We've got a customer that rents teaching kits to schools, and they want a small humanoid robot driven by servos, one that walks on a desk. Pupils drive it from a phone or laptop over Wi-Fi. It has to walk forwards, turn, wave, and pick up something light between its hands, say 20 g. They'd take 200 a year. Every unit goes to a new class each fortnight, so it gets grabbed, pushed and pulled. Reckon on 20 N from a hand on the head, body or an arm, and on joints held fast while the drive pushes at full torque.

It travels standing up in a case with pockets 225 mm high, 140 mm wide and 90 mm deep, so it has to fit with its arms hanging. Keep it under 550 g so a fall off a desk isn't a disaster. Pupils poke things into holes, so a pencil pushed in from the front mustn't reach the battery. One switch has to take power off every drive, and it should charge without being opened. The renter's technician must be able to change any drive with hand tools and without breaking a glued joint. It's indoor use on flat desks, no water.

Parts and bought items should come to about €400 a robot, and I don't want a tooling bill that only pays back in year three. We're a small educational robotics maker with assembly benches, a soldering corner and a test area. For the rest we have the usual job shops: sheet metal, moulding, machining, several kinds of printing, castings, laser cutting, springs, circuit boards, plus the hobby and electronics distributors.

# The design

**What a classroom does to it**

The loads come from hands more than from walking. I take 20 N on the head, chest, back or forearm, and full stall torque at every joint. The walk itself puts the whole weight on one foot. I budget 440 g, or 4.3 N, of which 18 micro servos take about 218 g and the battery 30 g.

**How many joints a turn needs**

A leg with five joints can walk, but it turns only by dragging its soles. A sixth, upright axis at the hip lets the lifted foot swing round. It costs two servos, 24 g in all, and I accept that. An arm needs shoulder pitch, shoulder roll and an elbow. The shoulder's roll axis hangs 47.8 mm from the middle and the forearm is 53 mm long, so with the elbow square the hands can meet. That makes 18 joints.

**One small servo for all of them**

The case pocket decides the servo's size. With an 11.5 mm wide micro servo the legs stack to 0.6 + 12.5 + 2 × 13.3 + 29 + 26 + 12.7 = 107.4 mm. Torso, neck and head add 57 + 3.5 + 33.1, for 201 mm. Scaled up for a standard servo 20 mm wide, the same robot would be about 350 mm tall.

Serial-bus servos would report position, but at an assumed €20 each, 18 of them take €360 of the €400. I choose a metal-gear hobby servo with 0.18 N m of stall torque at 5.5 V and about 550°/s. Its maker gives no continuous rating, so I allow half, 0.09 N m.

- **Hip roll, on one leg:** torso, head and arms, 0.25 kg at 15 mm, plus the other leg, 0.097 kg at about 37 mm, need 0.072 N m.
- **Knee, in a deep squat on both legs:** with the ankle bent by 45° and the weight over its axis, the knee stands 14 mm ahead, and 0.175 kg per knee needs 0.024 N m. On one leg, about 0.4 kg needs 0.055 N m.
- **Shoulder, arm level:** even if all 50 g of arm and load sat at the hand, 90 mm out, it would need 0.044 N m.

**Walking without a sense of balance**

A balance sensor and control loop would help on rough ground, but the desks are flat. The robot plays stored steps and stays in static balance. It leans 11° before it lifts a foot. The leg measures 81.6 mm between its roll axes, so the hips move 81.6 × sin 11° = 15.6 mm. That puts the torso's middle over the ankle axis, which lies 15 mm from it in the upright stance. The legs' own mass lags behind, and the arm on the stance side reaches out to make up for it.

The sole is 42 × 63 mm and runs 11.8 mm inward and 30 mm outward of the ankle axis. The ankle block dips as the body leans, so the sole has a window for it.

**Joints that slide on and lock with one screw**

Fourteen joints are forks: one cheek is driven by the servo's horn, and the other turns on a pin opposite. A separate screwed idle cheek would add 12 pieces and their screws. Instead the idle cheek has a ramped groove. It springs aside by 0.75 mm and snaps over the head of a pivot pin.

The pin is turned from stainless steel 303, with a 3.08 mm knurled shank pressed into a 3.0 mm bore. The driven cheek slides over the horn, whose arm wedges between crush ribs. At stall the arm carries 0.18 N m / 9 mm = 20 N near its tip. One M2 screw into the shaft locks the joint.

Hip yaw and shoulder pitch hang on the servo shaft alone, because a second bearing would have to reach round a servo that is buried in the torso. This is the design's weakest point. A 20 N pull on a hanging arm acts 15.1 mm beyond the servo's boss and tilts the shaft with 0.30 N m. With the arm straight out to the side, 20 N fore or aft on the hand gives 20 N × 101 mm = 2.0 N m, and no joint yields to it. Even if it were solid, the shaft's 3.5 mm spline root would see 32 × 2,000 / (π × 3.5³) = 475 MPa, and free-cutting brass yields below 400 MPa.

Before release, each shoulder yoke needs a wide bearing ring on the servo's output side, screwed to the torso frame so that the servo still comes out. It must keep this load off the shaft and have borne 20 N on an outstretched arm. The model doesn't have this ring yet; its shoulder yokes still hang on the servo shafts alone. The hip yaw shafts need their own sum, for a push on the body with the feet held.

**Printed nylon, because of the tooling**

There are 22 different structural shapes. Even at an assumed €2,000 a mould, that is €44,000, or €220 a robot over the first year. Sintered PA12 needs no tools. The shortest snapping cheek, a foot's 2.8 mm lug, strains by about 1.5 × 2.8 × 0.75 / 8.7² = 4%, near PA12's yield, so a lower barb has to be worked out before release. The powder supports the blind grooves and pockets, where filament printing would need supports that are hard to remove.

In return, every hollow needs a way out for the powder, and each piece has its own build direction. Yokes and elbow forks are built on their sides so that the cheeks bend along the layers. Feet stand on edge so that the soles don't warp.

Most left and right pieces are mirrored; the upper arm's cage and the elbow fork fit both sides. One servo block serves as a hip on its own side and, turned over, as the ankle of the other leg, so two shapes fill four places.

**The torso: battery in front, board behind**

One frame carries four servos, the pack and the control board. The pack is a two-cell 500 mAh lithium battery, 50 × 12 × 26 mm, with its own protection. A 1 mm flame-retardant polycarbonate plate stands between it and the chest's 8.4 mm opening. Soft foam behind the plate holds the pack and leaves it 1.2 mm to swell.

Eighteen stalled servos take 18 × 0.7 = 12.6 A, so the board has a 15 A step-down converter at 5.5 V. At 6.4 V the pack then gives 12.6 × 5.5 / 6.4 = 10.8 A plus losses, under its 15 A limit. The switch cuts the logic supply and disables the converter, so no heavy switch is needed. A Wi-Fi module and a 16-channel pulse chip drive the servos, with two processor pins for the last two. The control page for phones and laptops isn't in the model and has still to be proved.

**Leads across moving joints**

The servos come with 250 mm leads. The ankle leads loop behind the thigh; all leg leads climb behind the leg and are tied to a bar at the torso's floor. Arm leads hang in a loop under the armpit. The rear edges of the servo blocks and knee frames are bevelled to let the ankle leads pass.

**Assembly and repair**

The torso servos go in first, with their yokes, while their screws can be reached. Neck and head follow, then the limbs from the torso outward, then board, plugs and back cover. The battery and chest cover go on last.

For a repair, two screws free the chest cover and the pack is unplugged. Four screws and one plug free the back cover. To change a leg servo, the technician also cuts a cable tie, removes output screws and lifts the idle cheeks with a thin blade. Marks on the driven cheeks and yokes show each joint's zero. Only the battery's guard and foam and the converter's heat sink are stuck down, and none of them is in the way of a servo.

**Check against the brief**

- **Case pocket:** met. The robot stands about 201 mm high, 118 mm wide and 76 mm deep, in a pocket of 225 × 140 × 90 mm.
- **Under 550 g:** met by estimate, at 440 to 460 g; to be weighed.
- **Walking and turning:** to be tested. The hip's margin rests on my assumed continuous torque.
- **Waving, and 20 g between the hands:** the torque is there; the grip is to be tested. Upright, the hands end 149.6 − 92.5 = 57 mm above the desk, so a balanced bend down to it must be worked out.
- **20 N from a hand:** not met for an arm held out to the side, where the shoulder shaft takes 2.0 N m; otherwise to be tested. At the neck, a push on top of the head gives 20 N × 36.6 mm / 7.7 mm = 95 N over two screws.
- **Blocked joints:** to be tested on horns and gears. A stalled motor also makes 0.7 A × 5.5 V = 3.9 W of heat, and the board needs a current sensor that releases the servos; none is drawn yet.
- **Pencil:** the guard plate stands in the way from the front, but only glue and foam hold it against a push. It needs rigid stops behind its edges, so that a push doesn't load the pack; its strength is to be tested.
- **One switch:** met. The joints have no brakes, so the robot sags when it is switched off.
- **Charging closed:** met, by a socket in the back.
- **Drives changed with hand tools:** met by the layout; the cheeks, with their lower barb, must still be proved over repeated changes.
- **€400:** not costed. Hobby servos, one servo type, printing without moulds and shared blocks serve it. Prices for servos, sintering and board must be added up before release.

Other trade-offs remain:

- With all servos moving, 3.7 Wh against about 20 W gives some 11 minutes.
- The servo plugs have no key. Plus is in the middle and each pulse line has a resistor, which should make a reversed plug harmless.
- With the toe fully down, the controller must limit the knee to 28°.
- The hanging arm passes the thigh's screw by less than 1 mm.
- The board may warm by about 35 K under sustained load, which needs a test.

design.py (build123d, millimetres) builds the pieces and their assembly, and ends with product, the parts list, where each made piece names the folder of its shop programs. Its other words: bodies: what moves as one, the first standing still; joins: how the copies of a body hold; joints: a tree, each at 0 in the pose drawn; cables: drawn only; order: each copy with the way it comes from, and how far; show: about six seconds of the product at work; yearly: how many are made in a year; spec: the ratings, loads, sizes and flows of such a product; drives: what moves each axis; tools: tool points with their payload; balances: it walks, flies, swims or balances. Part 1 of 2:

FILE: design.py
"""A 200 mm desktop humanoid with 18 servos, six in each leg and three in each arm."""
import math
from functools import cache

from build123d import *


CUT = Mode.SUBTRACT
SIDES = {"left": 1, "right": -1}  # the robot looks to -y, its left is +x; links are drawn for the left

# ---- Servo (EMAX ES08MA II class). Its frame: origin on the axis under the case, z the output, x to the far end
SERVO_W, SERVO_L, CASE_H, BOSS_H = 11.5, 23, 21, 24
NEAR, FAR = SERVO_W / 2, SERVO_L - SERVO_W / 2
IDLER_X, IDLER_D = 6.3, 4.8
EAR_Z, EAR_T, EAR_OUT, EAR_HOLE_OUT, EAR_R = 14.5, 2, 4.5, 2.5, 4
NEAR_EAR, FAR_EAR = -NEAR - EAR_HOLE_OUT, FAR + EAR_HOLE_OUT  # holes 28 apart
SPLINE_D, SPLINE_ROOT, SPLINE_TEETH, SPLINE_H = 3.9, 3.5, 15, 2.6
SHAFT_TAP, SHAFT_IN = 5, 4
CASE_SCREW_D, CASE_SCREW_IN = 2.2, 1.8
LEAD_Z, LEAD_GROOVE = 1.6, (1.1, 3.6)  # the way for the lead's root down a pocket's end wall: depth from the case, width
PLUG_WAY = 8.6  # passes a servo plug
FIT = 0.15  # round a servo in its pocket
POCKET = NEAR + FIT
LEAD_IN, SLIDE = 0.4, 0.3  # SLIDE: the room round a bought part in a sintered pocket

# ---- Horn, pivot pin and the fork that takes them, in the servo's frame
HORN_R, HORN_TIP_R, HORN_ARM, HORN_T, HORN_WEB, HORN_FIT = 3.3, 1.7, 9, 1.6, 0.5, 0.2
RIB_R, RIB_CRUSH = 0.6, 0.07  # crush ribs in the horn's seat
HORN_FOOT, HORN_TOP = BOSS_H + 0.3, BOSS_H + SPLINE_H + HORN_WEB
IDLE_WALL, PIVOT_BORE = 2, 3
PIN_D, PIN_L, PIN_HEAD_D, PIN_HEAD_H, PIN_CHAMFER, PIN_HEAD_EDGE = 3.08, 1.9, 4.5, 1.7, 0.2, 0.1
PIN_BARB, PIN_FIT, CHANNEL_L = 0.75, 0.15, 9
MARK_W, MARK_DEEP, MARK_SPAN = 0.6, 0.4, (3.8, 13)  # the lines that a joint is zeroed by
IDLE_IN, IDLE_OUT = -IDLE_WALL - 0.3, -5.1
DRIVEN_IN, DRIVEN_OUT = BOSS_H + 0.8, 28.4
FORK_MID = (IDLE_OUT + DRIVEN_OUT) / 2
FORK_HALF = DRIVEN_OUT - FORK_MID
PILOT_D, CLEAR_D, BOSS_D, HEAD_ROOM_D, PILOT_DEEP = 1.6, 2.3, 4.8, 4.4, 6.8  # for 2 mm screws

# ---- Yokes
YOKE_W, YOKE_T, YOKE_R, YOKE_OFFSET = 13.5, 3.1, 6.2, 4.5
HIP_YOKE_L, SHOULDER_YOKE_L = 12.5, 13.8
YOKE_GAP, YOKE_SKIN = 1.3, 1  # over the servo's boss; under the screw's head
YOKE_BEVEL = (3, 1.8)  # lets the hip block roll outward
YOKE_EDGE, YOKE_BLEND = 0.5, 2

# ---- Legs. x runs outward from the roll axes, y back from the pitch axes
HIP_X, HIP_DROP = 19.5, 0.6
BLOCK_H, BLOCK_OUT, PLATE_T = 13.3, 19.5, 1.4
PITCH_X, KNEE_X = -3.4, -4.8  # the servos' bottoms
ROLL_Y = -NEAR + IDLE_WALL
LIP_W, LIP_T = 4.5, 1.2
BRACKET_T, BRACKET_L, BRACKET_FOOT = 2.2, 7, 0.8  # carries the boss for the roll servo's inner ear; its foot passes the shin's cheek
# The ankle's leads pass between the block's rear edge and the knee servo's frame, which are bevelled for them.
BLOCK_BEVEL, KNEE_BEVELS = (1, 2.5), ((3.5, 6), (1.4, 1.4))  # depth and height; on the frame above and below its screw
THIGH_H, SHIN_H, KNEE_BACK, KNEE_TILT = 29, 26, 6, 5
THIGH_R, THIGH_END, THIGH_REAR, THIGH_CORNER = 6.6, -20.3, 7, (2.2, 3.5)
THIGH_BRIDGE = ((-8, -10), (-3.6, THIGH_END))  # its front face, top and bottom
BRIDGE_T, EAR_SWEEP, LEAD_SWEEP = 3.2, 10.9, 12.2
FRAME_T, FRAME_FRONT, FRAME_LIP, POST = 1.6, 11.2, 1, (9, 12.8, 22.4, 25.6)
SHIN_R, SHIN_OUT, SHIN_EDGE, SHIN_PAD_R = 7, 25.4, 1.6, 5
SHIN_FRONT, SHIN_BRIDGE_Z, SHIN_BRIDGE_T = -8.5, (9, 17.2), 4.5
SHIN_CALF = (6.5, 17, 10)  # centre and radius of the bulge behind
SOLE_DROP, SOLE_T, SOLE_EDGE, SOLE_CORNER = 12.7, 4, 1.4, 3
SOLE_IN, SOLE_OUT, SOLE_HALF, SOLE_STRAIGHT, TOE_IN, TOE_OUT = -11.8, 30, 31.5, 16, -4, 19
LUG_R, LUG_BASE = 5.6, (-5.2, 8.8)
SOLE_WINDOW = (4.5, 22.6, -6.1, 17.8)

# ---- Arms. x runs outward, z up the hanging arm, y back from the shoulder's pitch axis
SHOULDER_X, SHOULDER_Z = 34, 46.7
UPPER_ARM = 2 * FAR_EAR  # the servos' far ears lie on each other and share a screw
CAGE_HALF, CAGE_END, CAGE_REAR, CAGE_R, CAGE_PLAN_R, CAGE_EDGE = 7.75, 8, 11.5, 4, 3.2, 1.2
CAGE_FRONT = -FORK_MID - IDLE_WALL
CAGE_WINDOW, CAGE_POST, CAGE_BRIDGE, CAGE_LUG = (-9.5, 6), 0.5, 5.2, (1.9, 4.6)
CAP_R, CAP_L, CAP_GAP = 7.5, 17, 0.4
FORK_BRIDGE, FORK_SCREWS = 11, (-6, 8)
FORE_FRONT, FORE_REAR, FORE_WALL, FORE_CREASE = -14, 16, 1.5, 0.8
# z, inner face, edge of the outer face, its crown
FORE_ROWS = ((-5, -10.4, 10, 1), (-14, -9.3, 9.8, 1.3), (-23, -6.1, 8.8, 1.7), (-31, -4.9, 7.3, 2.1), (-39, -5.3, 4.9, 2.5),
             (-46.5, -6.2, 1.2, 2.8), (-53.5, -6.5, -3.2, 2.6))  # the hollow of the inner face passes the thigh and its screw
FORE_TAPER, FORE_TIP_IN, DIMPLE = -39, 7.5, (-3.6, 2.4, 0.3)

# ---- Torso. Origin under its floor, between the hips' yaw axes
TORSO_HALF, TORSO_H, WALL, COVER_EDGE = 32, 57, 1.6, 3.2
CHEST = ((-26, -28, -24.5), (11, 3))  # y of the face at top, middle and bottom; corner radii
BACK = ((26, 36, 35), (5, 5))
CHEST_TOP, BACK_TOP, SIDE_TOP, SEAM = -7, 10, 53.5, 0.1
OPENING_Z, OPENING_D, PINHOLE_Z, PINHOLE_D = 35.2, 8.4, 46, 1.3
GRILLE_Z, GRILLE_PITCH, GRILLE_ROWS, GRILLE_D, NOTCH = 22.4, 3.7, (3, 5, 5, 3), 1.2, (6, 0.8)
FRAME_HALF, FRAME_Y, FRAME_WALL, FRAME_NOSE, FRAME_LOW = 28.6, 7.5, 1.5, -18.9, 3.4
YAW_Z = -HIP_DROP + YOKE_GAP + BOSS_H  # the yaw servos' bottoms
SHOULDER_SEAT = SHOULDER_X - YOKE_GAP - BOSS_H
FRAME_FOOT, SHELF_Z = YAW_Z - EAR_Z, 26
BATTERY, CELL_ROOM, CELL_WALL = (50, 12, 26), 0.4, 8
PAD, PAD_SQUEEZE = (46, 3, 22), 0.8  # foam on the pack's face; it leaves the pack 1.2 to swell
GUARD, GUARD_R = (50, 1, 26), 2  # the green plate behind the chest's opening
XT30, XT30_PITCH, XT30_NOSE, XT30_LENGTHS = (10.2, 5.2), 5, (8.6, 3.8, 5.5), (7, 10.5)  # XT30 plug and board socket
CHEST_SCREW, CHEST_LUG_T, CHEST_RIB_X = (8, -19.3), 2, (7, 19)  # from below
CHEST_LIFT, HOOK_W, HOOK_T = 1.6, 40, 1.5  # the chest drops so far on to its hook
CHEST_LIP = (17, 25, 2.5, 1.1)  # lower and upper end, reach, thickness
BAR_Z, BAR_W, TIE_AT, TIE_PEG_D, TIE_W, TIE_T = (2.6, 4.7), 7, (10.2, 20.6, 1.7), 4, 1.8, 0.8
BACK_SCREWS = ((27.3, 18, 52.3), (27.6, 27, 7.5))  # x, y of the post's end, z
BACK_TUBE_D, POST_D, BEAM_W, BEAM_ROOT = 7.4, 5, 4.4, (-12, 16)
VENT_W, VENT_PITCH, VENTS = 1.6, 3.6, ((0, 9, 9, 11), (-24.5, 39, 11, 2), (24.5, 39, 11, 2))  # x, z, height, count
PANEL_Y, PANEL_Z, PANEL = 30.5, 42, (36, 12)  # flat for the switch and the charging socket
SWITCH_X, SWITCH, CHARGE_X, CHARGE = -9.5, (13.4, 8.6, 9.5), 9.5, (10, 6, 9.5)  # KCD11 switch
PANEL_T, ROCKER_R, ROCKER_W, ROCKER_TILT = 2, 4.2, 6, 12
ARM_LEAD_Y = 17
ARM_SLOT, LEG_SLOT = (29.6, 5, 23.5), (30, 30)  # z, height, depth; width, depth

# ---- Control board, in its own frame (x to the robot's right, y up)
BOARD_W, BOARD_H, BOARD_T, BOARD_Y, BOARD_Z = 58.8, 38, 1.6, 11.2, 34
BOARD_NOTCH, BOARD_TAIL, BOARD_HOLE_D = (5.2, 3.8), (49.4, 10), 2.2  # the tail carries the step-down converter
BOARD_HOLES = [*[(s * x, y) for s in (1, -1) for x, y in ((26.3, -5), (20.5, 15.8))], (-14.4, -20.2)]
PIN_PITCH, CHANNELS, HEADER_X, HEADER_Y = 2.54, 9, 16.6, -12.8  # 2.54 mm servo headers
HEADER_BASE, HEADER_PIN, HEADER_PIN_H, PLUG_H, PIN_HOLE_D = 2.5, 0.64, 6, 13, 1
SERVO_PINS = {"signal": 1, "plus": 0, "minus": -1}  # rows of the headers, in pitches upward: for the board's pads and the leads alike
POWER_AT, POWER_PIN_D, POWER_HOLE_D = (-6, -22), 1.6, 1.8  # XT30, on the face toward the chest
POWER_PINS = {"minus": -XT30_PITCH / 2, "plus": XT30_PITCH / 2}
PH_PITCH, PH_BODY, PH_PIN, PH_PIN_H, PH_PLUG_H, PH_HOLE_D = 2, (3.9, 4.5, 2), 0.5, 3.4, 6, 0.75  # JST PH without its shroud
CHIP_AT, CHIP, SINK, SINK_BASE, SINK_FINS = (4.2, -22), (3.5, 4.5, 1), (7, 7, 6), 1.2, (4, 0.8)  # the converter; count and thickness of fins
EYE_AT, EYE_PINS = (-4.2, -3.6), ("plus", "minus")
COVER_AT, COVER_PINS = (-14, -3.6), ("charge minus", "charge plus", "switch in", "switch out")

# ---- Head. Origin on top of the neck, under the jaw
NECK_D, NECK_H, NECK_Y, NECK_SCREW_X = 16, 3.5, 1, 5.7
NECK_WAY, SPIGOT_WALL, SPIGOT_H, NECK_RECESS = (5.3, 7, 1), 1.1, 1.2, 0.7  # the way passes the eyes' plug
HEAD_HALF, HEAD_WALL, HEAD_EDGE, HEAD_RIM, HEAD_CROWN = 20.3, 1.8, 2.2, 1.4, (1.4, 1.1)
FACE = ((-17.3, 0), (-19.4, 13), (-16, 30.6))  # chin, eyes, brow
SKULL = ((2, 33.1), (17.5, 31.6))  # top, back
BROW_R, SKULL_R = 8, 4
MOUTH_Z, SMILE, JAW_GAP, JAW_FLOOR = 7.4, 1.3, 0.4, 2
EYE_X, EYE_Z, EYE_TIP = 11.25, 15.8, -22.3
LED_D, LED_H, LED_FLANGE = 10, 13.5, (11, 2)  # 10 mm LED
HEAD_SCREW = (12, 4.6)

POSE = {"shoulder pitch": (66, 53), "shoulder roll": (26, 20), "elbow": (32, 32),
        "hip yaw": (13, -3), "hip pitch": (21, 1), "knee": (17, 2)}
RIGHT_HIP_ROLL = 10
# Travel from that upright stance. Forward, outward, a bent knee or elbow and a raised toe count positive.
# Outward hip roll ends just before the block meets its yoke. Far inward, the controller must first take the other leg aside.
# With the sole on the floor the ankle leans outward by 17; the rest of that travel is for the lifted foot.
# The controller couples two pairs. With the toe down by more than 25, the ankle block nears the knee servo, and KNEE_WITH_TOE_DOWN holds.
# With the hip turned more than 5 in or 10 out, the block nears the covers, and outward roll ends at 18.
# No travel is over 160, which leaves a 180 degree servo 10 each way for the trim of its horn.
TRAVEL = {"shoulder pitch": (-60, 100), "shoulder roll": (0, 110), "elbow": (-20, 90),
          "hip yaw": (-15, 45), "hip roll": (-35, 20), "hip pitch": (-30, 80), "knee": (0, 100),
          "ankle pitch": (-45, 45), "ankle roll": (-25, 25)}
KNEE_WITH_TOE_DOWN = {25: 100, 30: 88, 35: 50, 45: 28}  # toe down by at most: the most that the knee bends


# ================================================================ features that many pieces share
def brick(x0, x1, y0, y1, z0, z1, mode=Mode.ADD):
    with Locations(((x0 + x1) / 2, (y0 + y1) / 2, (z0 + z1) / 2)):
        Box(abs(x1 - x0), abs(y1 - y0), abs(z1 - z0), mode=mode)


def post(d, z0, z1, x=0, y=0, mode=Mode.ADD):
    with Locations((x, y, (z0 + z1) / 2)):
        Cylinder(d / 2, abs(z1 - z0), mode=mode)


def bore(d, mouth, end, x=0, y=0, lead=0.3):
    """A hole along z with a chamfered mouth."""
    way = math.copysign(1, end - mouth)
    post(d, mouth, end, x, y, CUT)
    with Locations(Pos(x, y, mouth + way * lead / 2) * Rot(90 - 90 * way, 0, 0)):
        Cone(d / 2 + lead, d / 2, lead, mode=CUT)


def frame(origin, x_dir, z_dir, side=1):
    """A place, given for the left side."""
    flip = lambda v: (side * v[0], v[1], v[2])
    return Location(Plane(flip(origin), flip(x_dir), flip(z_dir)))


def rearward(x=0, y=0, z=0):
    """A place whose z points to the robot's back and whose y points up."""
    return frame((x, y, z), (-1, 0, 0), (0, 1, 0))


def wrap(circles, plane=Plane.XY):
    """The outline that wraps the circles (u, v, radius), which are given anticlockwise."""
    pairs = list(zip(circles, [*circles[1:], circles[0]]))
    normals = [math.atan2(b[1] - a[1], b[0] - a[0]) - math.acos((a[2] - b[2]) / math.dist(a[:2], b[:2])) for a, b in pairs]
    rim = lambda c, t: (c[0] + c[2] * math.cos(t), c[1] + c[2] * math.sin(t))
    with BuildSketch(plane) as outline:
        with BuildLine():
            for (a, b), before, after in zip(pairs, [normals[-1], *normals], normals):
                ThreePointArc(rim(a, before), rim(a, before + (after - before) % math.tau / 2), rim(a, after))
                Line(rim(a, after), rim(b, after))
        make_face()
    return outline.sketch


def mirrored(piece):
    with BuildPart() as other:
        add(piece)
        mirror(about=Plane.YZ, mode=Mode.REPLACE)
    return other.part


@cache
def funnel(length, width):
    """The lead-in of an oblong pocket whose mouth lies on z = 0."""
    with BuildPart() as mouth:
        with BuildSketch():
            Rectangle(length + 2 * LEAD_IN, width + 2 * LEAD_IN)
        extrude(amount=-LEAD_IN, taper=45)
    return mouth.part


def servo_pocket(near_screw=True):
    """Room for a servo that goes in bottom first until its ears seat, with a groove for the root of its lead. Beside a screw in the near ear
    the groove has half its depth, and the far end gives the rest: the servo goes down against the far end and is then drawn on to its screws."""
    top, (deep, wide) = BOSS_H + 2, LEAD_GROOVE
    groove, end = (deep / 2, FAR + deep / 2) if near_screw else (deep, FAR + FIT)
    brick(-POCKET, end, -POCKET, POCKET, -FIT, top, CUT)
    brick(-POCKET - EAR_OUT, end + EAR_OUT, -POCKET, POCKET, EAR_Z, top, CUT)
    brick(-NEAR - groove, -NEAR, -wide / 2, wide / 2, LEAD_Z - 1.2, EAR_Z, CUT)
    with Locations(((FAR - NEAR) / 2, 0, EAR_Z)):
        add(funnel(SERVO_L + 2 * FIT, 2 * POCKET), mode=CUT)


def ear_boss(x):
    post(BOSS_D, EAR_Z - PILOT_DEEP - 1, EAR_Z, x)


def ear_pilot(x):
    bore(PILOT_D, EAR_Z, EAR_Z - PILOT_DEEP, x)


def pivot_bore():
    bore(PIVOT_BORE, -IDLE_WALL, 0, lead=0.2)


def zero_line(pivot, along, out):
    """A line in a driven cheek's face. In the upright stance it lies along the servo and points to the hole in its ear."""
    with Locations(frame(pivot, along, out)):
        brick(*MARK_SPAN, -MARK_W / 2, MARK_W / 2, -MARK_DEEP, 0, CUT)


def horn_outline(z, more=0):
    return wrap([(0, 0, HORN_R + more), (HORN_ARM, 0, HORN_TIP_R + more)], Plane.XY.offset(z))


@cache
def horn_seat(channel=True):
    """Keys the horn, whose arm points to +x and wedges between four crush ribs. In a fork's cheek it slides in from -x through a flared channel."""
    half, flank = HORN_R + HORN_FIT, math.asin((HORN_R - HORN_TIP_R) / HORN_ARM)
    ribs = [(x + (r + RIB_R - RIB_CRUSH) * math.sin(flank), s * (r + RIB_R - RIB_CRUSH) * math.cos(flank))
            for x, r in ((0, HORN_R), (HORN_ARM, HORN_TIP_R)) for s in (1, -1)]
    with BuildPart() as seat:
        extrude(horn_outline(BOSS_H, HORN_FIT), HORN_TOP - BOSS_H)
        if channel:
            with BuildSketch(Plane.XY.offset(BOSS_H)):
                Polygon((0, -half), (0, half), (-half, half), (-CHANNEL_L, half + 1), (-CHANNEL_L, -half - 1), (-half, -half), align=None)
            extrude(amount=HORN_TOP - BOSS_H)
        with Locations(*[(x, y, HORN_TOP - HORN_T) for x, y in ribs]):
            Cylinder(RIB_R, HORN_T, align=(Align.CENTER, Align.CENTER, Align.MIN), mode=CUT)
            if not channel:  # lead-in for a horn that is pushed in along its axis
                Cone(RIB_R - HORN_FIT, RIB_R, RIB_R, align=(Align.CENTER, Align.CENTER, Align.MAX), mode=CUT)
        post(CLEAR_D, HORN_TOP, HORN_TOP + 5)
    return seat.part


@cache
def pin_seat():
    """A blind socket for the pivot pin's head, reached from -x over a ramp that springs the cheek aside.
    The head can't tip or lift over the barb: the pin is fast in the link, and the screwed horn locates the link. A blade under the cheek lets it go."""
    r, floor = PIN_HEAD_D / 2 + PIN_FIT, -IDLE_WALL - PIN_HEAD_H
    with BuildPart() as seat:
        with BuildSketch(Plane.XZ):
            Polygon((0, -IDLE_WALL), (-CHANNEL_L, -IDLE_WALL), (-CHANNEL_L, floor - PIN_FIT), (-2.5 * r, floor - PIN_FIT),
                    (-1.4 * r, floor + PIN_BARB), (0, floor + PIN_BARB), align=None)
        extrude(amount=r - PIN_FIT / 3, both=True)
        post(2 * r, floor - PIN_FIT, -IDLE_WALL)
    return seat.part


# ================================================================ where servos and forks lie in the links
def yoke_fork(length, side=1):
    return frame((-YOKE_OFFSET, -FORK_MID, -length), (0, 0, 1), (0, 1, 0), side)


def roll_seat(side=1):
    return frame((0, ROLL_Y, 0), (1, 0, 0), (0, 1, 0), side)


def pitch_seat(side=1):
    return frame((PITCH_X, 0, -BLOCK_H), (0, 1, 0), (1, 0, 0), side)


def thigh_fork(side=1):
    return frame((PITCH_X, 0, 0), (0, 0, -1), (1, 0, 0), side)


def knee_seat(side=1):
    tilt = math.radians(KNEE_TILT)
    return frame((KNEE_X, KNEE_BACK, -THIGH_H), (0, -math.cos(tilt), -math.sin(tilt)), (1, 0, 0), side)


def knee_fork(side=1):
    return frame((KNEE_X, 0, 0), (0, -KNEE_BACK, -SHIN_H), (1, 0, 0), side)


def ankle_fork(side=1):
    return frame((PITCH_X, -KNEE_BACK, -SHIN_H), (0, KNEE_BACK, SHIN_H), (1, 0, 0), side)


def yaw_seat(side=1):
    return frame((HIP_X, 0, YAW_Z), (0, -1, 0), (0, 0, -1), side)


def shoulder_seat(side=1):
    return frame((SHOULDER_SEAT, 0, SHOULDER_Z), (0, 0, -1), (1, 0, 0), side)


YOKE_MOUNT = frame((0, 0, YOKE_GAP + BOSS_H), (0, -1, 0), (0, 0, -1))
FOOT_FORK = frame((0, ROLL_Y, 0), (0, 0, -1), (0, 1, 0))
ARM_SEAT = frame((0, -FORK_MID, 0), (0, 0, -1), (0, 1, 0))
ELBOW_SEAT = frame((0, EAR_T - FORK_MID, -UPPER_ARM), (0, 0, 1), (0, 1, 0))
ELBOW_FORK = ARM_SEAT * Pos(0, 0, EAR_T)


# ================================================================ limbs
def yoke(length, bevel=None, blend=None):
    """A bridge that sits on one servo's horn, with two cheeks that straddle the next servo."""
    half, corner = YOKE_W / 2, YOKE_EDGE + 0.1
    edge = half - corner
    cheek = [(edge, -corner, corner), (-edge, -corner, corner), (-YOKE_OFFSET, -length, YOKE_R), (edge, corner - YOKE_T, corner)]
    with BuildPart() as part:
        for y0, y1 in ((IDLE_OUT, IDLE_IN), (DRIVEN_IN, DRIVEN_OUT)):
            extrude(wrap(cheek, Plane.XZ.offset(FORK_MID - y1)), y1 - y0)
        outside = part.faces().filter_by(Axis.Y).sort_by(Axis.Y)
        fillet(outside[0].edges() + outside[-1].edges(), YOKE_EDGE)
        with BuildSketch(Plane.XZ.offset(FORK_MID - DRIVEN_IN)):
            with Locations((0, -YOKE_T / 2)):
                RectangleRounded(YOKE_W, YOKE_T, corner)
            if bevel:
                Polygon((half - bevel[0], -YOKE_T), (half, -YOKE_T), (half, bevel[1] - YOKE_T), align=None, mode=CUT)
        extrude(amount=DRIVEN_IN - IDLE_IN)
        if blend:  # between the bridge and the cheeks
            with BuildPart(mode=Mode.PRIVATE) as web:
                extrude(wrap(cheek, Plane.XZ.offset(FORK_MID - DRIVEN_IN)), DRIVEN_IN - IDLE_IN)
                with BuildSketch(Plane.YZ):
                    with Locations(((IDLE_IN + DRIVEN_IN) / 2 - FORK_MID, -YOKE_T - length)):
                        RectangleRounded(DRIVEN_IN - IDLE_IN, 2 * length, blend)
                extrude(amount=YOKE_W, both=True, mode=CUT)
            add(web.part)
        zero_line((-YOKE_OFFSET, FORK_HALF, -length), (-1, 0, 0), (0, 1, 0))
        brick(-half - 1, MARK_DEEP - half, -MARK_W / 2, MARK_W / 2, -2 * YOKE_T, 0, CUT)  # meets the covers' seam in the upright stance
        with Locations(yoke_fork(length)):
            add(horn_seat(), mode=CUT)
            add(pin_seat(), mode=CUT)
        with Locations(YOKE_MOUNT):
            add(horn_seat(False), mode=CUT)
            post(HEAD_ROOM_D, HORN_TOP + YOKE_SKIN, HORN_TOP + 3, mode=CUT)
    return part.part


@cache
def make_left_hip_yoke():
    return yoke(HIP_YOKE_L, bevel=YOKE_BEVEL)


def make_right_hip_yoke():
    return mirrored(make_left_hip_yoke())


@cache
def make_left_shoulder_yoke():
    return yoke(SHOULDER_YOKE_L, blend=YOKE_BLEND)


def make_right_shoulder_yoke():
    return mirrored(make_left_shoulder_yoke())


@cache
def make_left_block():
    """Holds a roll and a pitch servo at right angles: the left hip, and turned over the right ankle."""
    inner, rear, ear_y = PITCH_X - IDLE_WALL, FAR + FIT + PLATE_T, ROLL_Y + EAR_Z
    bottom = -BLOCK_H - POCKET - PLATE_T
    with BuildPart() as part:
        brick(inner, BLOCK_OUT, -NEAR, rear, bottom, -POCKET)
        brick(inner, BLOCK_OUT, -NEAR, ear_y, -POCKET, NEAR)
        brick(BLOCK_OUT - LIP_W, BLOCK_OUT, ROLL_Y + 1, ear_y, NEAR, POCKET + LIP_T)
        with BuildSketch(Plane.YZ):  # bevel under the leads
            Polygon((rear - BLOCK_BEVEL[0], bottom), (rear, bottom), (rear, bottom + BLOCK_BEVEL[1]), align=None)
        extrude(amount=BLOCK_OUT, both=True, mode=CUT)
        with Locations(pitch_seat()):
            post(BOSS_D, -IDLE_WALL, EAR_Z, FAR_EAR)
            servo_pocket(near_screw=False)
            ear_pilot(FAR_EAR)
            pivot_bore()
        knee_z = -POCKET - PLATE_T
        with BuildSketch(Plane.XZ.offset(-ear_y)):  # bracket round the roll servo's inner end
            Polygon((NEAR_EAR, 0), (NEAR_EAR - BOSS_D / 2 + 0.2, -1), (-POCKET - BRACKET_T, -POCKET), (inner - BRACKET_FOOT, knee_z), (inner, knee_z),
                    (inner, BOSS_D / 2), (NEAR_EAR, BOSS_D / 2), align=None)
        extrude(amount=BRACKET_L)
        with Locations(roll_seat()):
            for x in (NEAR_EAR, FAR_EAR):
                ear_boss(x)
            servo_pocket()
            for x in (NEAR_EAR, FAR_EAR):
                ear_pilot(x)
            pivot_bore()
    return part.part


def make_right_block():
    return mirrored(make_left_block())


@cache
def make_left_thigh():
    """Two cheeks over the hip's pitch servo, a bridge in front, and a frame for the knee servo."""
    (top_y, top_z), (low_y, low_z) = THIGH_BRIDGE
    r, wall = 0.8, POCKET + FRAME_T
    cheek = [(0, 0, THIGH_R), (top_y + r, top_z - r, r), (low_y + r, low_z + r, r), (THIGH_REAR - 2, low_z + 2, 2)]
    with BuildPart() as part:
        extrude(wrap(cheek, Plane.YZ.offset(PITCH_X + IDLE_OUT)), 2 * FORK_HALF)
        outside = part.faces().filter_by(Axis.X).sort_by(Axis.X)
        fillet(outside[0].edges() + outside[-1].edges(), 0.6)
        with BuildSketch(Plane.XZ):  # the lower corners are clipped
            for x, s in ((PITCH_X + IDLE_OUT, 1), (PITCH_X + DRIVEN_OUT, -1)):
                Polygon(*[(x, low_z), (x + s * THIGH_CORNER[0], low_z), (x, low_z + THIGH_CORNER[1])][::s], align=None)
        extrude(amount=2 * THIGH_R, both=True, mode=CUT)
        zero_line((PITCH_X + DRIVEN_OUT, 0, 0), (0, 1, 0), (1, 0, 0))
        with BuildSketch(Plane.YZ.offset(PITCH_X + IDLE_IN)):  # the gap between the cheeks leaves the bridge
            Polygon((top_y - 1, top_z + 0.2), (top_y + BRIDGE_T, top_z - r), (THIGH_REAR + 1, low_z - 0.5),
                    (THIGH_REAR + 1, THIGH_R + 1), (top_y - 1, THIGH_R + 1), align=None)
        extrude(amount=DRIVEN_IN - IDLE_IN, mode=CUT)
        with Locations(knee_seat()):  # its -y is up
            back, top = NEAR_EAR - BOSS_D / 2, BOSS_H + 0.4
            brick(back, FRAME_FRONT, -wall, -POCKET, -IDLE_WALL, top)
            brick(-1, NEAR + 2.5, -wall - 2.4, -POCKET, -IDLE_WALL, top)
            brick(back, 0, -wall, BOSS_D / 2, -IDLE_WALL, 0)
            post(2 * NEAR, -IDLE_WALL, 0)
            brick(0, FRAME_FRONT, -wall, wall, -IDLE_WALL, FRAME_LIP)
            brick(*POST[:2], -wall, NEAR, *POST[2:])  # post over the servo's top, with its root
            brick(NEAR, POST[1], -wall - 1, -POCKET, EAR_Z + 3.5, POST[3])
            brick(back, -POCKET, -wall, BOSS_D / 2, 0, EAR_Z)
            brick(-POCKET, FAR, -POCKET, POCKET, -FIT, CASE_H, CUT)
            brick(back, -POCKET, -BOSS_D / 2, wall, -FIT, LEAD_Z + 2, CUT)  # for the lead
            ear_pilot(NEAR_EAR)
            pivot_bore()
        with BuildSketch(Plane(knee_seat()).offset(-IDLE_WALL)):  # bevels over the leads
            for y, s, (deep, high) in zip((-wall, BOSS_D / 2), (1, -1), KNEE_BEVELS):
                Polygon(*[(back, y), (back + deep, y), (back, y + s * high)][::s], align=None)
        extrude(amount=top + IDLE_WALL, mode=CUT)
        with Locations(thigh_fork()):
            add(horn_seat(), mode=CUT)
            add(pin_seat(), mode=CUT)
    return part.part


def make_right_thigh():
    return mirrored(make_left_thigh())


@cache
def make_left_shin():
    """Two leaf-shaped cheeks and a bridge; the outer cheek is driven at the knee and at the ankle."""
    r, low, high = 1.8, *SHIN_BRIDGE_Z
    at_ankle = lambda y, z, radius: (y - KNEE_BACK, z - SHIN_H, radius)
    cheek = [(0, 0, SHIN_R), at_ankle(SHIN_FRONT + r, high, r), at_ankle(SHIN_FRONT + r, low, r), at_ankle(0, 0, SHIN_R), at_ankle(*SHIN_CALF)]
    inner, outer = KNEE_X + IDLE_IN, PITCH_X + DRIVEN_IN
    with BuildPart() as part:
        extrude(wrap(cheek, Plane.YZ.offset(inner)), IDLE_OUT - IDLE_IN - 0.4)
        extrude(wrap(cheek, Plane.YZ.offset(outer)), SHIN_OUT - outer)
        outside = part.faces().filter_by(Axis.X).sort_by(Axis.X)
        fillet(outside[0].edges() + outside[-1].edges(), SHIN_EDGE)
        with Locations((0, -KNEE_BACK, -SHIN_H)):
            brick(inner, outer, SHIN_FRONT, SHIN_FRONT + SHIN_BRIDGE_T, low, high)
        with Locations(ankle_fork()):
            post(2 * LEAD_SWEEP, inner - PITCH_X, DRIVEN_IN, mode=CUT)
            post(2 * SHIN_R - 1, inner - PITCH_X, IDLE_IN)
            add(horn_seat(), mode=CUT)
            add(pin_seat(), mode=CUT)
        zero_line((SHIN_OUT, 0, 0), (0, 1, math.tan(math.radians(KNEE_TILT))), (1, 0, 0))
        zero_line((SHIN_OUT, -KNEE_BACK, -SHIN_H), (0, 1, 0), (1, 0, 0))
        pad = wrap([(0, 0, SHIN_PAD_R), (HORN_ARM, 0, HORN_TIP_R + 1.5)], Plane(knee_fork()).offset(DRIVEN_IN))
        extrude(pad, PITCH_X - KNEE_X)
        with Locations(knee_fork()):
            add(horn_seat(), mode=CUT)
            add(pin_seat(), mode=CUT)
    return part.part


def make_right_shin():
    return mirrored(make_left_shin())


@cache
def make_left_foot():
    """A sole with clipped corners and two lugs. The ankle block dips into the window as the body leans over the foot."""
    top, r = SOLE_T - SOLE_DROP, 0.4
    lug = [(0, 0, LUG_R), (LUG_BASE[0] + r, top - 1, r), (LUG_BASE[1], top - 1, r)]
    front = [(SOLE_IN, -SOLE_STRAIGHT), (TOE_IN, -SOLE_HALF), (TOE_OUT, -SOLE_HALF), (SOLE_OUT, -SOLE_STRAIGHT)]
    with BuildPart() as part:
        with BuildSketch(Plane.XY.offset(-SOLE_DROP)) as sole:
            Polygon(*front, *[(x, -y) for x, y in reversed(front)], align=None)
            fillet(sole.vertices(), SOLE_CORNER)
        extrude(amount=SOLE_T)
        fillet(part.faces().sort_by(Axis.Z)[-1].edges(), SOLE_EDGE)
        chamfer(part.faces().sort_by(Axis.Z)[0].edges(), 0.4)
        brick(*SOLE_WINDOW, -SOLE_DROP, top, CUT)
        for y0, y1 in ((IDLE_OUT, IDLE_IN), (DRIVEN_IN, DRIVEN_OUT)):
            extrude(wrap(lug, Plane.XZ.offset(-ROLL_Y - y1)), y1 - y0)
        zero_line((0, ROLL_Y + DRIVEN_OUT, 0), (-1, 0, 0), (0, 1, 0))
        with Locations(FOOT_FORK):
            add(horn_seat(), mode=CUT)
            add(pin_seat(), mode=CUT)
    return part.part


def make_right_foot():
    return mirrored(make_left_foot())


def make_arm_cage():
    """An open cage round the shoulder's roll servo and the elbow servo, which lie end to end."""
    mid, length = -UPPER_ARM / 2, UPPER_ARM + 2 * CAGE_END
    with BuildPart() as part:
        with BuildSketch(Plane.YZ):
            with Locations(((CAGE_FRONT + CAGE_REAR) / 2, mid)):
                RectangleRounded(CAGE_REAR - CAGE_FRONT, length, CAGE_R)
            with Locations((sum(CAGE_WINDOW) / 2, mid)):
                RectangleRounded(CAGE_WINDOW[1] - CAGE_WINDOW[0], UPPER_ARM + 2 * CAGE_POST, CAGE_R - 1.5, mode=CUT)
        extrude(amount=CAGE_HALF, both=True)
        with BuildSketch(Plane.XZ):
            with Locations((0, mid)):
                RectangleRounded(2 * CAGE_HALF, length, CAGE_PLAN_R)
        extrude(amount=-CAGE_FRONT + 1, both=True, mode=Mode.INTERSECT)
        with BuildSketch(Plane.XY.offset(mid)):
            with Locations((0, (CAGE_FRONT + CAGE_REAR) / 2)):
                RectangleRounded(2 * CAGE_HALF, CAGE_REAR - CAGE_FRONT, CAGE_EDGE)
        extrude(amount=length, both=True, mode=Mode.INTERSECT)
        with Locations(ARM_SEAT):  # web between the servos, under their shared ears
            brick(FAR + FIT, UPPER_ARM - FAR - FIT, -POCKET, POCKET, EAR_Z - PILOT_DEEP - 1, EAR_Z)
            brick(FAR_EAR - 1.5, FAR_EAR + 1.5, -CAGE_HALF + 0.6, CAGE_HALF - 0.6, EAR_Z - 2, FORK_MID + CAGE_WINDOW[1])
            servo_pocket(near_screw=False)
            ear_pilot(FAR_EAR)
        with Locations(ELBOW_SEAT):
            ear_boss(NEAR_EAR)
            servo_pocket()
            ear_pilot(NEAR_EAR)
        with BuildSketch(Plane.XZ.offset(-CAGE_FRONT)):  # opening in front, with its two lugs
            with Locations((0, mid)):
                RectangleRounded(2 * POCKET, UPPER_ARM - 2 * CAGE_BRIDGE, 2.5)
            with Locations((-POCKET, mid), (POCKET, mid)):
                RectangleRounded(2 * CAGE_LUG[0], CAGE_LUG[1], 1.2, mode=CUT)
        extrude(amount=-IDLE_WALL, mode=CUT)
        with Locations(ARM_SEAT):
            brick(CAGE_BRIDGE, UPPER_ARM - CAGE_BRIDGE, -POCKET, POCKET, -FIT, EAR_Z - PILOT_DEEP - 1, CUT)
            for x in (0, UPPER_ARM):
                with Locations((x, 0, 0)):
                    pivot_bore()
        for seat in (ARM_SEAT, ELBOW_SEAT):  # ways for the leads
            with Locations(seat):
                brick(-CAGE_END, -NEAR, -CAGE_HALF, CAGE_HALF, LEAD_Z - 1.2, LEAD_Z + 3.2, CUT)
    return part.part


def cap_outline(y, more=0):
    return wrap([(0, 0, CAP_R + more), (0, CAP_R - CAP_L, CAP_R + more)], Plane.XZ.offset(-y))


def make_elbow_fork():
    """Two oval cheeks that stand proud of the forearm, and the bridge that the forearm is screwed to."""
    with BuildPart() as part:
        extrude(cap_outline(FORK_HALF + EAR_T), 2 * FORK_HALF + EAR_T)
        outside = part.faces().filter_by(Axis.Y).sort_by(Axis.Y)
        fillet(outside[0].edges() + outside[-1].edges(), 0.6)
        brick(-CAP_R, CAP_R, IDLE_IN - FORK_MID, DRIVEN_IN + EAR_T - FORK_MID, -FORK_BRIDGE, CAP_R, CUT)
        zero_line((0, FORK_HALF + EAR_T, 0), (0, 0, 1), (0, 1, 0))
        with Locations(ELBOW_FORK):
            add(horn_seat(), mode=CUT)
        with Locations(ARM_SEAT):
            add(pin_seat(), mode=CUT)
        for y in FORK_SCREWS:
            post(CLEAR_D, -CAP_L, -FORK_BRIDGE, 0, y, CUT)
            bore(HEAD_ROOM_D, -FORK_BRIDGE, 2 - CAP_L, 0, y)
    return part.part


def paddle(wall):
    """The forearm's outer body, or with a wall the room in it."""
    front, rear, tip = FORE_FRONT + wall, FORE_REAR - wall, FORE_ROWS[-1][0]
    rows = FORE_ROWS[:-1] if wall else FORE_ROWS
    with BuildPart() as body:
        for z, inner, outer, crown in rows:
            with BuildSketch(Plane.XY.offset(z)):
                with BuildLine():
                    corners = [(outer - 1.1 * wall, FORE_FRONT - 0.5), (inner + wall, FORE_FRONT - 0.5),
                               (inner + wall, FORE_REAR + 0.5), (outer - 1.1 * wall, FORE_REAR + 0.5)]
                    Polyline(*corners)
                    ThreePointArc(corners[-1], (outer + crown - 1.1 * wall, (front + rear) / 2), corners[0])
                make_face()
        loft()
        with BuildSketch(Plane.YZ):
            with BuildLine():
                Polyline((front, FORE_TAPER), (front, 0), (rear, 0), (rear, FORE_TAPER))
                TangentArc((front, FORE_TAPER), (front + FORE_TIP_IN, tip + 0.5), tangent=(0, -1))
                TangentArc((rear, FORE_TAPER), (rear - FORE_TIP_IN, tip + 0.5), tangent=(0, -1))
                Line((front + FORE_TIP_IN, tip + 0.5), (rear - FORE_TIP_IN, tip + 0.5))
            make_face()
        extrude(amount=20, both=True, mode=Mode.INTERSECT)
    return body.part


@cache
def make_left_forearm():
    """A hollow paddle that curves inward at its tip."""
    with BuildPart() as part:
        add(paddle(0))
        fillet([e for e in part.edges() if e.center().Z < FORE_ROWS[0][0] - 1 and (e.length > 12 or e.center().Z < FORE_ROWS[-2][0])
                and abs(e.center().Z - FORE_TAPER) > 0.01], FORE_CREASE)
        add(paddle(FORE_WALL), mode=CUT)
        post(DIMPLE[1], FORE_ROWS[-1][0], FORE_ROWS[-1][0] + 0.5 + DIMPLE[2], DIMPLE[0], (FORE_FRONT + FORE_REAR) / 2, CUT)
        with Locations(rearward()):
            post(2 * EAR_SWEEP, FORE_FRONT, FORE_REAR, mode=CUT)
        brick(-2 * CAP_R, 0, FORE_FRONT, FORE_REAR, -CAGE_HALF - CAP_GAP, 0, CUT)  # clears the cage when the elbow is square
        extrude(cap_outline(FORE_REAR + 1, CAP_GAP), FORE_REAR - FORE_FRONT + 2, mode=CUT)
        brick(-BOSS_D / 2, BOSS_D / 2, FORE_FRONT + 1, FORE_REAR - 1, -CAP_L - PILOT_DEEP - 1, 0.5 - CAP_L)
        extrude(cap_outline(FORE_REAR), FORE_REAR - FORE_FRONT, mode=CUT)
        for y in FORK_SCREWS:
            post(PILOT_D, -CAP_L - PILOT_DEEP, 1 - CAP_L, 0, y, CUT)
    return part.part


def make_right_forearm():
    return mirrored(make_left_forearm())


def make_pivot_pin():
    """Its knurled shank is pressed into the link, opposite the servo's output, up to the head; the head runs in a fork's idle cheek."""
    with BuildPart() as part:
        post(PIN_HEAD_D, -PIN_HEAD_H, 0)
        post(PIN_D, 0, PIN_L)
        ends = part.faces().filter_by(Axis.Z).sort_by(Axis.Z)
        chamfer(ends[-1].edges(), PIN_CHAMFER)
        chamfer(part.faces().sort_by(Axis.Z)[0].edges(), PIN_HEAD_EDGE)  # nearly sharp, to catch behind the barb
    return part.part


# ================================================================ torso
CHEST_SCREW_AT = [frame((s * CHEST_SCREW[0], CHEST_SCREW[1], FRAME_LOW), (1, 0, 0), (0, 0, -1)) for s in (1, -1)]
BACK_SCREW_AT = [rearward(s * x, y + WALL, z) for s in (1, -1) for x, y, z in BACK_SCREWS]
BOARD_AT = rearward(0, BOARD_Y, BOARD_Z)
UNDER_TOP, CELL_FRONT, CELL_Z = TORSO_H - WALL, -FRAME_Y - 0.2 - BATTERY[1], SHELF_Z + BATTERY[2] / 2
BATTERY_AT = Pos(0, CELL_FRONT + BATTERY[1] / 2, SHELF_Z)
GUARD_REAR = CELL_FRONT + PAD_SQUEEZE - PAD[1]
PAD_AT, GUARD_AT = rearward(0, GUARD_REAR, CELL_Z), rearward(0, GUARD_REAR - GUARD[1], CELL_Z - 1)
HOOK_REAR, HOOK_FOOT = -FRAME_Y - 0.2, UNDER_TOP - CHEST_LIFT
XT30_AT = BOARD_AT * Pos(*POWER_AT, -XT30_LENGTHS[1])
SWITCH_AT, CHARGE_AT = rearward(SWITCH_X, PANEL_Y, PANEL_Z), rearward(CHARGE_X, PANEL_Y, PANEL_Z)


def neck_way(z, more=0):
    """The outline of the way for the eyes' lead, or a wider one."""
    with BuildSketch(Plane.XY.offset(z)) as outline:
        RectangleRounded(NECK_WAY[0] + 2 * more, NECK_WAY[1] + 2 * more, NECK_WAY[2] + more)
    return outline.sketch


def make_torso_frame():
    """Holds two shoulder and two yaw servos, battery and board; the covers hide all but its top."""
    side_x, bay_x, back_y = HIP_X + POCKET + FRAME_WALL, HIP_X - POCKET - FRAME_WALL, FRAME_Y - FRAME_WALL
    cell_x, cell_top, cell_rim = BATTERY[0] / 2 + CELL_ROOM, SHELF_Z + BATTERY[2] + CELL_ROOM, -FRAME_Y - CELL_WALL
    with BuildPart() as part:
        brick(-FRAME_HALF, FRAME_HALF, -FRAME_Y, FRAME_Y, YAW_Z + FIT, UNDER_TOP - 0.2)
        brick(-FRAME_HALF, FRAME_HALF, CHEST_TOP + 0.2, BACK_TOP - 0.2, SIDE_TOP, TORSO_H)
        brick(-side_x, side_x, FRAME_NOSE, FRAME_Y, FRAME_FOOT, SHELF_Z)
        # battery pocket; on its roof the ridge that the chest's hook drops behind
        brick(-cell_x - FRAME_WALL, cell_x + FRAME_WALL, cell_rim, -FRAME_Y, SHELF_Z, HOOK_FOOT - 0.2)
        brick(-cell_x, cell_x, FRAME_NOSE, -FRAME_Y, SHELF_Z, cell_top, CUT)
        ridge, top = HOOK_REAR - HOOK_T - 0.2, UNDER_TOP - 0.2
        with BuildSketch(Plane.YZ):
            Polygon((cell_rim, cell_top), (ridge, cell_top), (ridge, top - 0.3), (ridge - 0.3, top), (cell_rim + 2, top), (cell_rim, HOOK_FOOT - 0.2), align=None)
        extrude(amount=HOOK_W / 2, both=True)
        # bay for the battery's plug, open for the fingers and for the air from the grille; notch for the battery's leads
        brick(-bay_x, bay_x, FRAME_NOSE, FRAME_Y, FRAME_FOOT, SHELF_Z - 2, CUT)
        plug_x = XT30_AT.position.X
        brick(plug_x - XT30[0] / 2, plug_x + XT30[0] / 2, FRAME_NOSE, CELL_FRONT + BATTERY[1] / 2 + 1.5, SHELF_Z - 2, SHELF_Z, CUT)
        brick(FRAME_WALL + FIT - SHOULDER_SEAT, SHOULDER_SEAT - FIT - FRAME_WALL, -back_y, FRAME_Y, SHELF_Z, SHOULDER_Z, CUT)
        # two rails carry the lug for the chest's screws, and pass under the board to the bar that the legs' leads are tied to
        rail_x, (bar_foot, bar_top), (tie_x, tie_y, tie_z) = HIP_X - POCKET, BAR_Z, TIE_AT
        beam_x, beam_end, _ = BACK_SCREWS[1]
        lug_front, lug_rear, bar_rear = CHEST_SCREW[1] - BOSS_D / 2, CHEST_SCREW[1] + BOSS_D / 2, tie_y + TIE_PEG_D / 2 + 0.1
        with BuildSketch(Plane.YZ):
            Polygon((FRAME_NOSE, FRAME_LOW), (0, FRAME_LOW), (1, WALL + SLIDE), (bar_rear - BAR_W, WALL + SLIDE), (bar_rear - BAR_W, bar_top),
                    (BOARD_Y - 1, bar_top), (FRAME_Y, FRAME_FOOT), (FRAME_NOSE, FRAME_FOOT), align=None)
        extrude(amount=rail_x, both=True)
        brick(-bay_x, bay_x, FRAME_NOSE, bar_rear, 0, FRAME_FOOT, CUT)
        brick(-rail_x, rail_x, lug_front, lug_rear, FRAME_LOW, FRAME_LOW + CHEST_LUG_T)
        brick(-beam_x, beam_x, bar_rear - BAR_W, bar_rear, bar_foot, bar_top)
        for place in CHEST_SCREW_AT:
            with Locations(place):
                post(CLEAR_D, -CHEST_LUG_T, 0, mode=CUT)
        for side in SIDES.values():
            post(TIE_PEG_D, 0, bar_foot, side * tie_x, tie_y)
            post(TIE_PEG_D + 1, 0, tie_z - TIE_W / 2, side * tie_x, tie_y - 0.6)
            # a beam along the yaw servo's wall takes the back cover's lower screw; the bar braces it
            with BuildSketch(Plane.YZ.offset(side * beam_x)):
                Polygon((BEAM_ROOT[0], FRAME_FOOT), (0, FRAME_LOW), (beam_end, FRAME_LOW), (beam_end, FRAME_FOOT), (BOARD_Y - 1, FRAME_FOOT + 1),
                        (FRAME_Y - 2, BEAM_ROOT[1]), (BEAM_ROOT[0], BEAM_ROOT[1]), align=None)
            extrude(amount=BEAM_W / 2, both=True)
        # posts for the board and the back cover
        with Locations(BOARD_AT):
            for x, y in BOARD_HOLES:
                post(POST_D, back_y - BOARD_Y, 0, x, y)
                bore(PILOT_D, 0, back_y - BOARD_Y + 0.2, x, y)
        for place in BACK_SCREW_AT:
            with Locations(place):
                if place.position.Z > SHELF_Z:
                    post(POST_D, back_y - place.position.Y, -WALL)
                bore(PILOT_D, -WALL, -WALL - PILOT_DEEP - 0.4)
        # each servo's plug goes ahead of it, through a window in the rear wall
        for side in SIDES.values():
            with Locations(yaw_seat(side)):
                for x in (NEAR_EAR, FAR_EAR):
                    ear_boss(x)
                    ear_pilot(x)
                servo_pocket()
                brick(-FRAME_Y, -NEAR, -PLUG_WAY / 2, PLUG_WAY / 2, 0, LEAD_Z + 3, CUT)
            with Locations(shoulder_seat(side)):
                servo_pocket()
                brick(-TORSO_H + SHOULDER_Z, -NEAR, -POCKET, POCKET, EAR_Z, BOSS_H, CUT)
                for x in (NEAR_EAR, FAR_EAR):
                    ear_pilot(x)
            floor = SHOULDER_SEAT - FIT
            brick(side * floor, side * (SHOULDER_SEAT + 4.4), -2.5, BACK_TOP, SHOULDER_Z + NEAR, top, CUT)
            brick(side * floor, side * (floor + PLUG_WAY), NEAR, BACK_TOP, top - PLUG_WAY, top, CUT)
        # seat for the neck, and a slot that the eyes' lead is laid into from behind
        with Locations((0, NECK_Y, 0)):
            add(extrude(neck_way(TORSO_H, SPIGOT_WALL + FIT), -SPIGOT_H - 0.1, mode=Mode.PRIVATE), mode=CUT)
            brick(-NECK_WAY[0] / 2, NECK_WAY[0] / 2, -NECK_WAY[1] / 2, BACK_TOP, SHOULDER_Z, TORSO_H, CUT)
            for x in (-NECK_SCREW_X, NECK_SCREW_X):
                post(PILOT_D, TORSO_H - PILOT_DEEP - 0.6, TORSO_H, x, 0, CUT)
    return part.part

def torso_half(shape, wall):
    """The outer body of the chest or back cover, or with a wall the room in it."""
    (top, middle, bottom), (top_r, bottom_r) = shape
    way = math.copysign(1, top)
    start = -way if wall else way * SEAM
    with BuildPart() as body:
        with BuildSketch(Plane.YZ) as side:
            with BuildLine():
                a, b = (top - way * wall, TORSO_H - wall), (bottom - way * wall, wall)
                Polyline(a, (start, a[1]), (start, b[1]), b)
                ThreePointArc(a, (middle - way * wall, TORSO_H / 2), b)
            make_face()
            for corner, r in ((a, top_r), (b, bottom_r)):
                fillet(side.vertices().sort_by_distance((*corner, 0))[0], r + 0.4 - wall)
        extrude(amount=TORSO_HALF - wall, both=True)
        fillet([e for f in body.faces().filter_by(Axis.X) for e in f.edges() if abs(e.center().Y - start) > 0.5], COVER_EDGE - wall)
    return body.part


def clear_servo_bosses(lift=0):
    """The covers part on the axes of the four torso servos, and leave the top open over the shoulders. lift: how far the cover rises to come off."""
    brick(-TORSO_HALF, TORSO_HALF, CHEST_TOP, BACK_TOP, SIDE_TOP, TORSO_H, CUT)
    for side in SIDES.values():
        for seat, drop in ((yaw_seat(side), 0), (shoulder_seat(side), lift)):
            with Locations(seat):
                for x, d in ((0, SERVO_W + 0.6), (IDLER_X, IDLER_D + 0.8)):
                    post(d, CASE_H, BOSS_H + 1, x, mode=CUT)
                    if drop:
                        brick(x, x + drop, -d / 2, d / 2, CASE_H, BOSS_H + 1, CUT)
                        post(d, CASE_H, BOSS_H + 1, x + drop, mode=CUT)


def make_chest_cover():
    """The battery's door: it hangs by a hook along its top edge, and two screws from below draw it down."""
    front, guard_z = CHEST[0][1], GUARD_AT.position.Z - GUARD[2] / 2
    with BuildPart() as part:
        add(torso_half(CHEST, 0))
        add(torso_half(CHEST, WALL), mode=CUT)
        with BuildPart(mode=Mode.PRIVATE) as inside:  # ribs, ledges and fences for the cell guard, and the screws' bosses
            for side in SIDES.values():
                for x in CHEST_RIB_X:
                    brick(side * (x - 0.75), side * (x + 0.75), front, GUARD_REAR - GUARD[1], guard_z, guard_z + GUARD[2])
                    brick(side * (x - 0.75), side * (x + 0.75), front, GUARD_REAR, guard_z - 1.5, guard_z)
                brick(side * (GUARD[0] / 2 + SLIDE), side * (GUARD[0] / 2 + SLIDE + 1.5), front, GUARD_REAR, guard_z, CELL_Z + 5)
                x, y, foot = side * CHEST_SCREW[0], CHEST_SCREW[1], FRAME_LOW + CHEST_LUG_T
                post(BOSS_D, foot, foot + PILOT_DEEP + 1.2, x, y)
                brick(x - BOSS_D / 2, x + BOSS_D / 2, front, y, foot, foot + PILOT_DEEP + 1.2)
            with Locations(*CHEST_SCREW_AT):
                bore(PILOT_D, -CHEST_LUG_T, -CHEST_LUG_T - PILOT_DEEP)
            add(torso_half(CHEST, WALL / 2), mode=Mode.INTERSECT)
        add(inside.part)
        with BuildSketch(Plane.YZ):  # the hook
            y = HOOK_REAR - HOOK_T
            Polygon((y, UNDER_TOP), (y, HOOK_FOOT + 0.2), (y + 0.2, HOOK_FOOT), (HOOK_REAR - 0.4, HOOK_FOOT), (HOOK_REAR, HOOK_FOOT + 0.4), (HOOK_REAR, UNDER_TOP), align=None)
        extrude(amount=HOOK_W / 2, both=True)
        low, high, reach, thick = CHEST_LIP
        for side in SIDES.values():  # lips that lap inside the back cover's side walls
            x, root = TORSO_HALF - WALL - 0.2, -SEAM - 0.2
            with BuildSketch(Plane.XY.offset(low)):
                lip = [(x - thick, reach), (x - thick, -reach), (x + 0.5, -2 * reach), (x + 0.5, root), (x, root), (x, reach - 0.5), (x - 0.5, reach)]
                Polygon(*[(side * u, v) for u, v in lip][::side], align=None)
            extrude(amount=high - low)
        with Locations(*CHEST_SCREW_AT):
            post(HEAD_ROOM_D, 0, FRAME_LOW, mode=CUT)
        clear_servo_bosses(CHEST_LIFT)
        with BuildSketch(Plane.XZ.offset(-FRAME_NOSE + 2)):
            for z, d in ((OPENING_Z, OPENING_D), (PINHOLE_Z, PINHOLE_D)):
                with Locations((0, z)):
                    Circle(d / 2)
            for row, count in enumerate(GRILLE_ROWS):
                with Locations((0, GRILLE_Z - row * GRILLE_PITCH)), GridLocations(GRILLE_PITCH, 0, count, 1):
                    Circle(GRILLE_D / 2)
        extrude(amount=10, mode=CUT)
        brick(-NOTCH[0] / 2, NOTCH[0] / 2, CHEST[0][1], 0, 0, NOTCH[1], CUT)
    return part.part


def make_sheet(size, corner):
    with BuildPart() as part:
        with BuildSketch():
            RectangleRounded(size[0], size[2], corner)
        extrude(amount=size[1])
    return part.part


def make_cell_guard():
    """A tough plate between the chest's holes and the battery; it bears on the chest's ribs, with foam between it and the pack."""
    return make_sheet(GUARD, GUARD_R)


def make_cell_pad():
    """Soft foam that holds the pack in its pocket and gives as it swells."""
    return make_sheet(PAD, GUARD_R)


def make_back_cover():
    """Covers board and plugs; the leads enter through slots that are open to its rim. Air rises past the board from the lower vents to the upper."""
    with BuildPart() as part:
        add(torso_half(BACK, 0))
        add(torso_half(BACK, WALL), mode=CUT)
        with BuildPart(mode=Mode.PRIVATE) as inside:
            for place in BACK_SCREW_AT:
                with Locations(place):
                    post(BACK_TUBE_D, -WALL, 20)
            with Locations(rearward(0, PANEL_Y, PANEL_Z)):
                brick(-PANEL[0] / 2 - WALL, PANEL[0] / 2 + WALL, -PANEL[1] / 2 - WALL, PANEL[1] / 2 + WALL, -PANEL_T, 10)
            add(torso_half(BACK, WALL / 2), mode=Mode.INTERSECT)
        add(inside.part)
        with BuildSketch(Plane(rearward(0, BACK[0][1] + 1, 0))):
            for x, z, height, count in VENTS:
                with Locations((x, z)), GridLocations(VENT_PITCH, 0, count, 1):
                    SlotOverall(height, VENT_W, rotation=90)
        extrude(amount=PANEL_Y - 1.5 - BACK[0][1], mode=CUT)
        for place in BACK_SCREW_AT:
            with Locations(place):
                post(CLEAR_D, -WALL, 0, mode=CUT)
                post(HEAD_ROOM_D, 0, 20, mode=CUT)
        with BuildSketch(Plane(rearward(0, PANEL_Y, PANEL_Z))):
            RectangleRounded(*PANEL, 2)
        extrude(amount=10, mode=CUT)
        for place, size in ((SWITCH_AT, SWITCH), (CHARGE_AT, CHARGE)):
            with Locations(place):
                Box(size[0] + SLIDE, size[1] + SLIDE, 6, mode=CUT)
                add(funnel(*size[:2]), mode=CUT)
        clear_servo_bosses()
        with BuildSketch(Plane.YZ):
            with Locations((0, ARM_SLOT[0])):
                SlotOverall(2 * ARM_SLOT[2], ARM_SLOT[1])
        extrude(amount=TORSO_HALF, both=True, mode=CUT)
        fillet([e for e in part.edges(Select.LAST) if abs(e.center().X) > TORSO_HALF - 0.1 and 1 < e.center().Y < ARM_SLOT[2] + 1
                and abs(e.center().Z - ARM_SLOT[0]) < ARM_SLOT[1]], 0.6)  # the leads bend over this edge
        with BuildSketch():
            RectangleRounded(LEG_SLOT[0], 2 * LEG_SLOT[1], 4)
        extrude(amount=WALL + 0.4, mode=CUT)
    return part.part


def header_pins():
    return GridLocations(PIN_PITCH, PIN_PITCH, CHANNELS, 3)


def make_control_board():
    """ESP-12F Wi-Fi module, PCA9685, 18 servo outputs and their step-down converter: the bare board."""
    with BuildPart() as part:
        with BuildSketch() as outline:
            Rectangle(BOARD_W, BOARD_H)
            with Locations((0, -(BOARD_H + BOARD_TAIL[1]) / 2)):
                Rectangle(*BOARD_TAIL)
            with Locations((-BOARD_W / 2, BOARD_H / 2), (BOARD_W / 2, BOARD_H / 2)):
                Rectangle(2 * BOARD_NOTCH[0], 2 * BOARD_NOTCH[1], mode=CUT)
            fillet(outline.vertices(), 1)
            with Locations(*BOARD_HOLES):
                Circle(BOARD_HOLE_D / 2, mode=CUT)
            with Locations((-HEADER_X, HEADER_Y), (HEADER_X, HEADER_Y)), header_pins():
                Circle(PIN_HOLE_D / 2, mode=CUT)
            for at, pitch, pins, d in ((POWER_AT, XT30_PITCH, POWER_PINS, POWER_HOLE_D), (EYE_AT, PH_PITCH, EYE_PINS, PH_HOLE_D),
                                       (COVER_AT, PH_PITCH, COVER_PINS, PH_HOLE_D)):
                with Locations(at), GridLocations(pitch, 0, len(pins), 1):
                    Circle(d / 2, mode=CUT)
        extrude(amount=BOARD_T)
    return part.part


# ================================================================ head
def head_form(inset, half, below=0):
    """The head's crowned body, made smaller by inset and cut off at +-half."""
    with BuildPart() as body:
        for x in (-HEAD_HALF, 0, HEAD_HALF):
            back, down = (inset + crown * bool(x) for crown in HEAD_CROWN)
            chin, eyes, brow = [(y + back, z) for y, z in FACE]
            chin, brow = (chin[0], -below), (brow[0], brow[1] - down)
            top, nape = (SKULL[0][0], SKULL[0][1] - down), (SKULL[1][0] - inset, SKULL[1][1] - down)
            with BuildSketch(Plane.YZ.offset(x)) as side:
                with BuildLine():
                    ThreePointArc(chin, eyes, brow)
                    ThreePointArc(brow, top, nape)
                    Polyline(nape, (nape[0], -below), chin)
                make_face()
                for corner, r in ((brow, BROW_R), (nape, SKULL_R)):
                    fillet(side.vertices().sort_by_distance((*corner, 0))[0], r - inset)
        loft()
        if half < HEAD_HALF:
            Box(2 * half, 100, 100, mode=Mode.INTERSECT)
    return body.part


def mouth(half, z):
    """All that lies under the smile, at the front of the head and below the eyes' sockets."""
    with BuildPart() as room:
        with BuildSketch(Plane.XZ.offset(10)):
            with BuildLine():
                Polyline((-half, z), (-half, -1), (half, -1), (half, z))
                ThreePointArc((-half, z), (0, z - SMILE), (half, z))
            make_face()
        extrude(amount=15)
    return room.part


HEAD_SCREW_AT = [rearward(s * HEAD_SCREW[0], SKULL[1][0], HEAD_SCREW[1]) for s in (1, -1)]
EYE_AT_HEAD = [frame((s * EYE_X, EYE_TIP + LED_H, EYE_Z), (1, 0, 0), (0, -1, 0)) for s in (1, -1)]
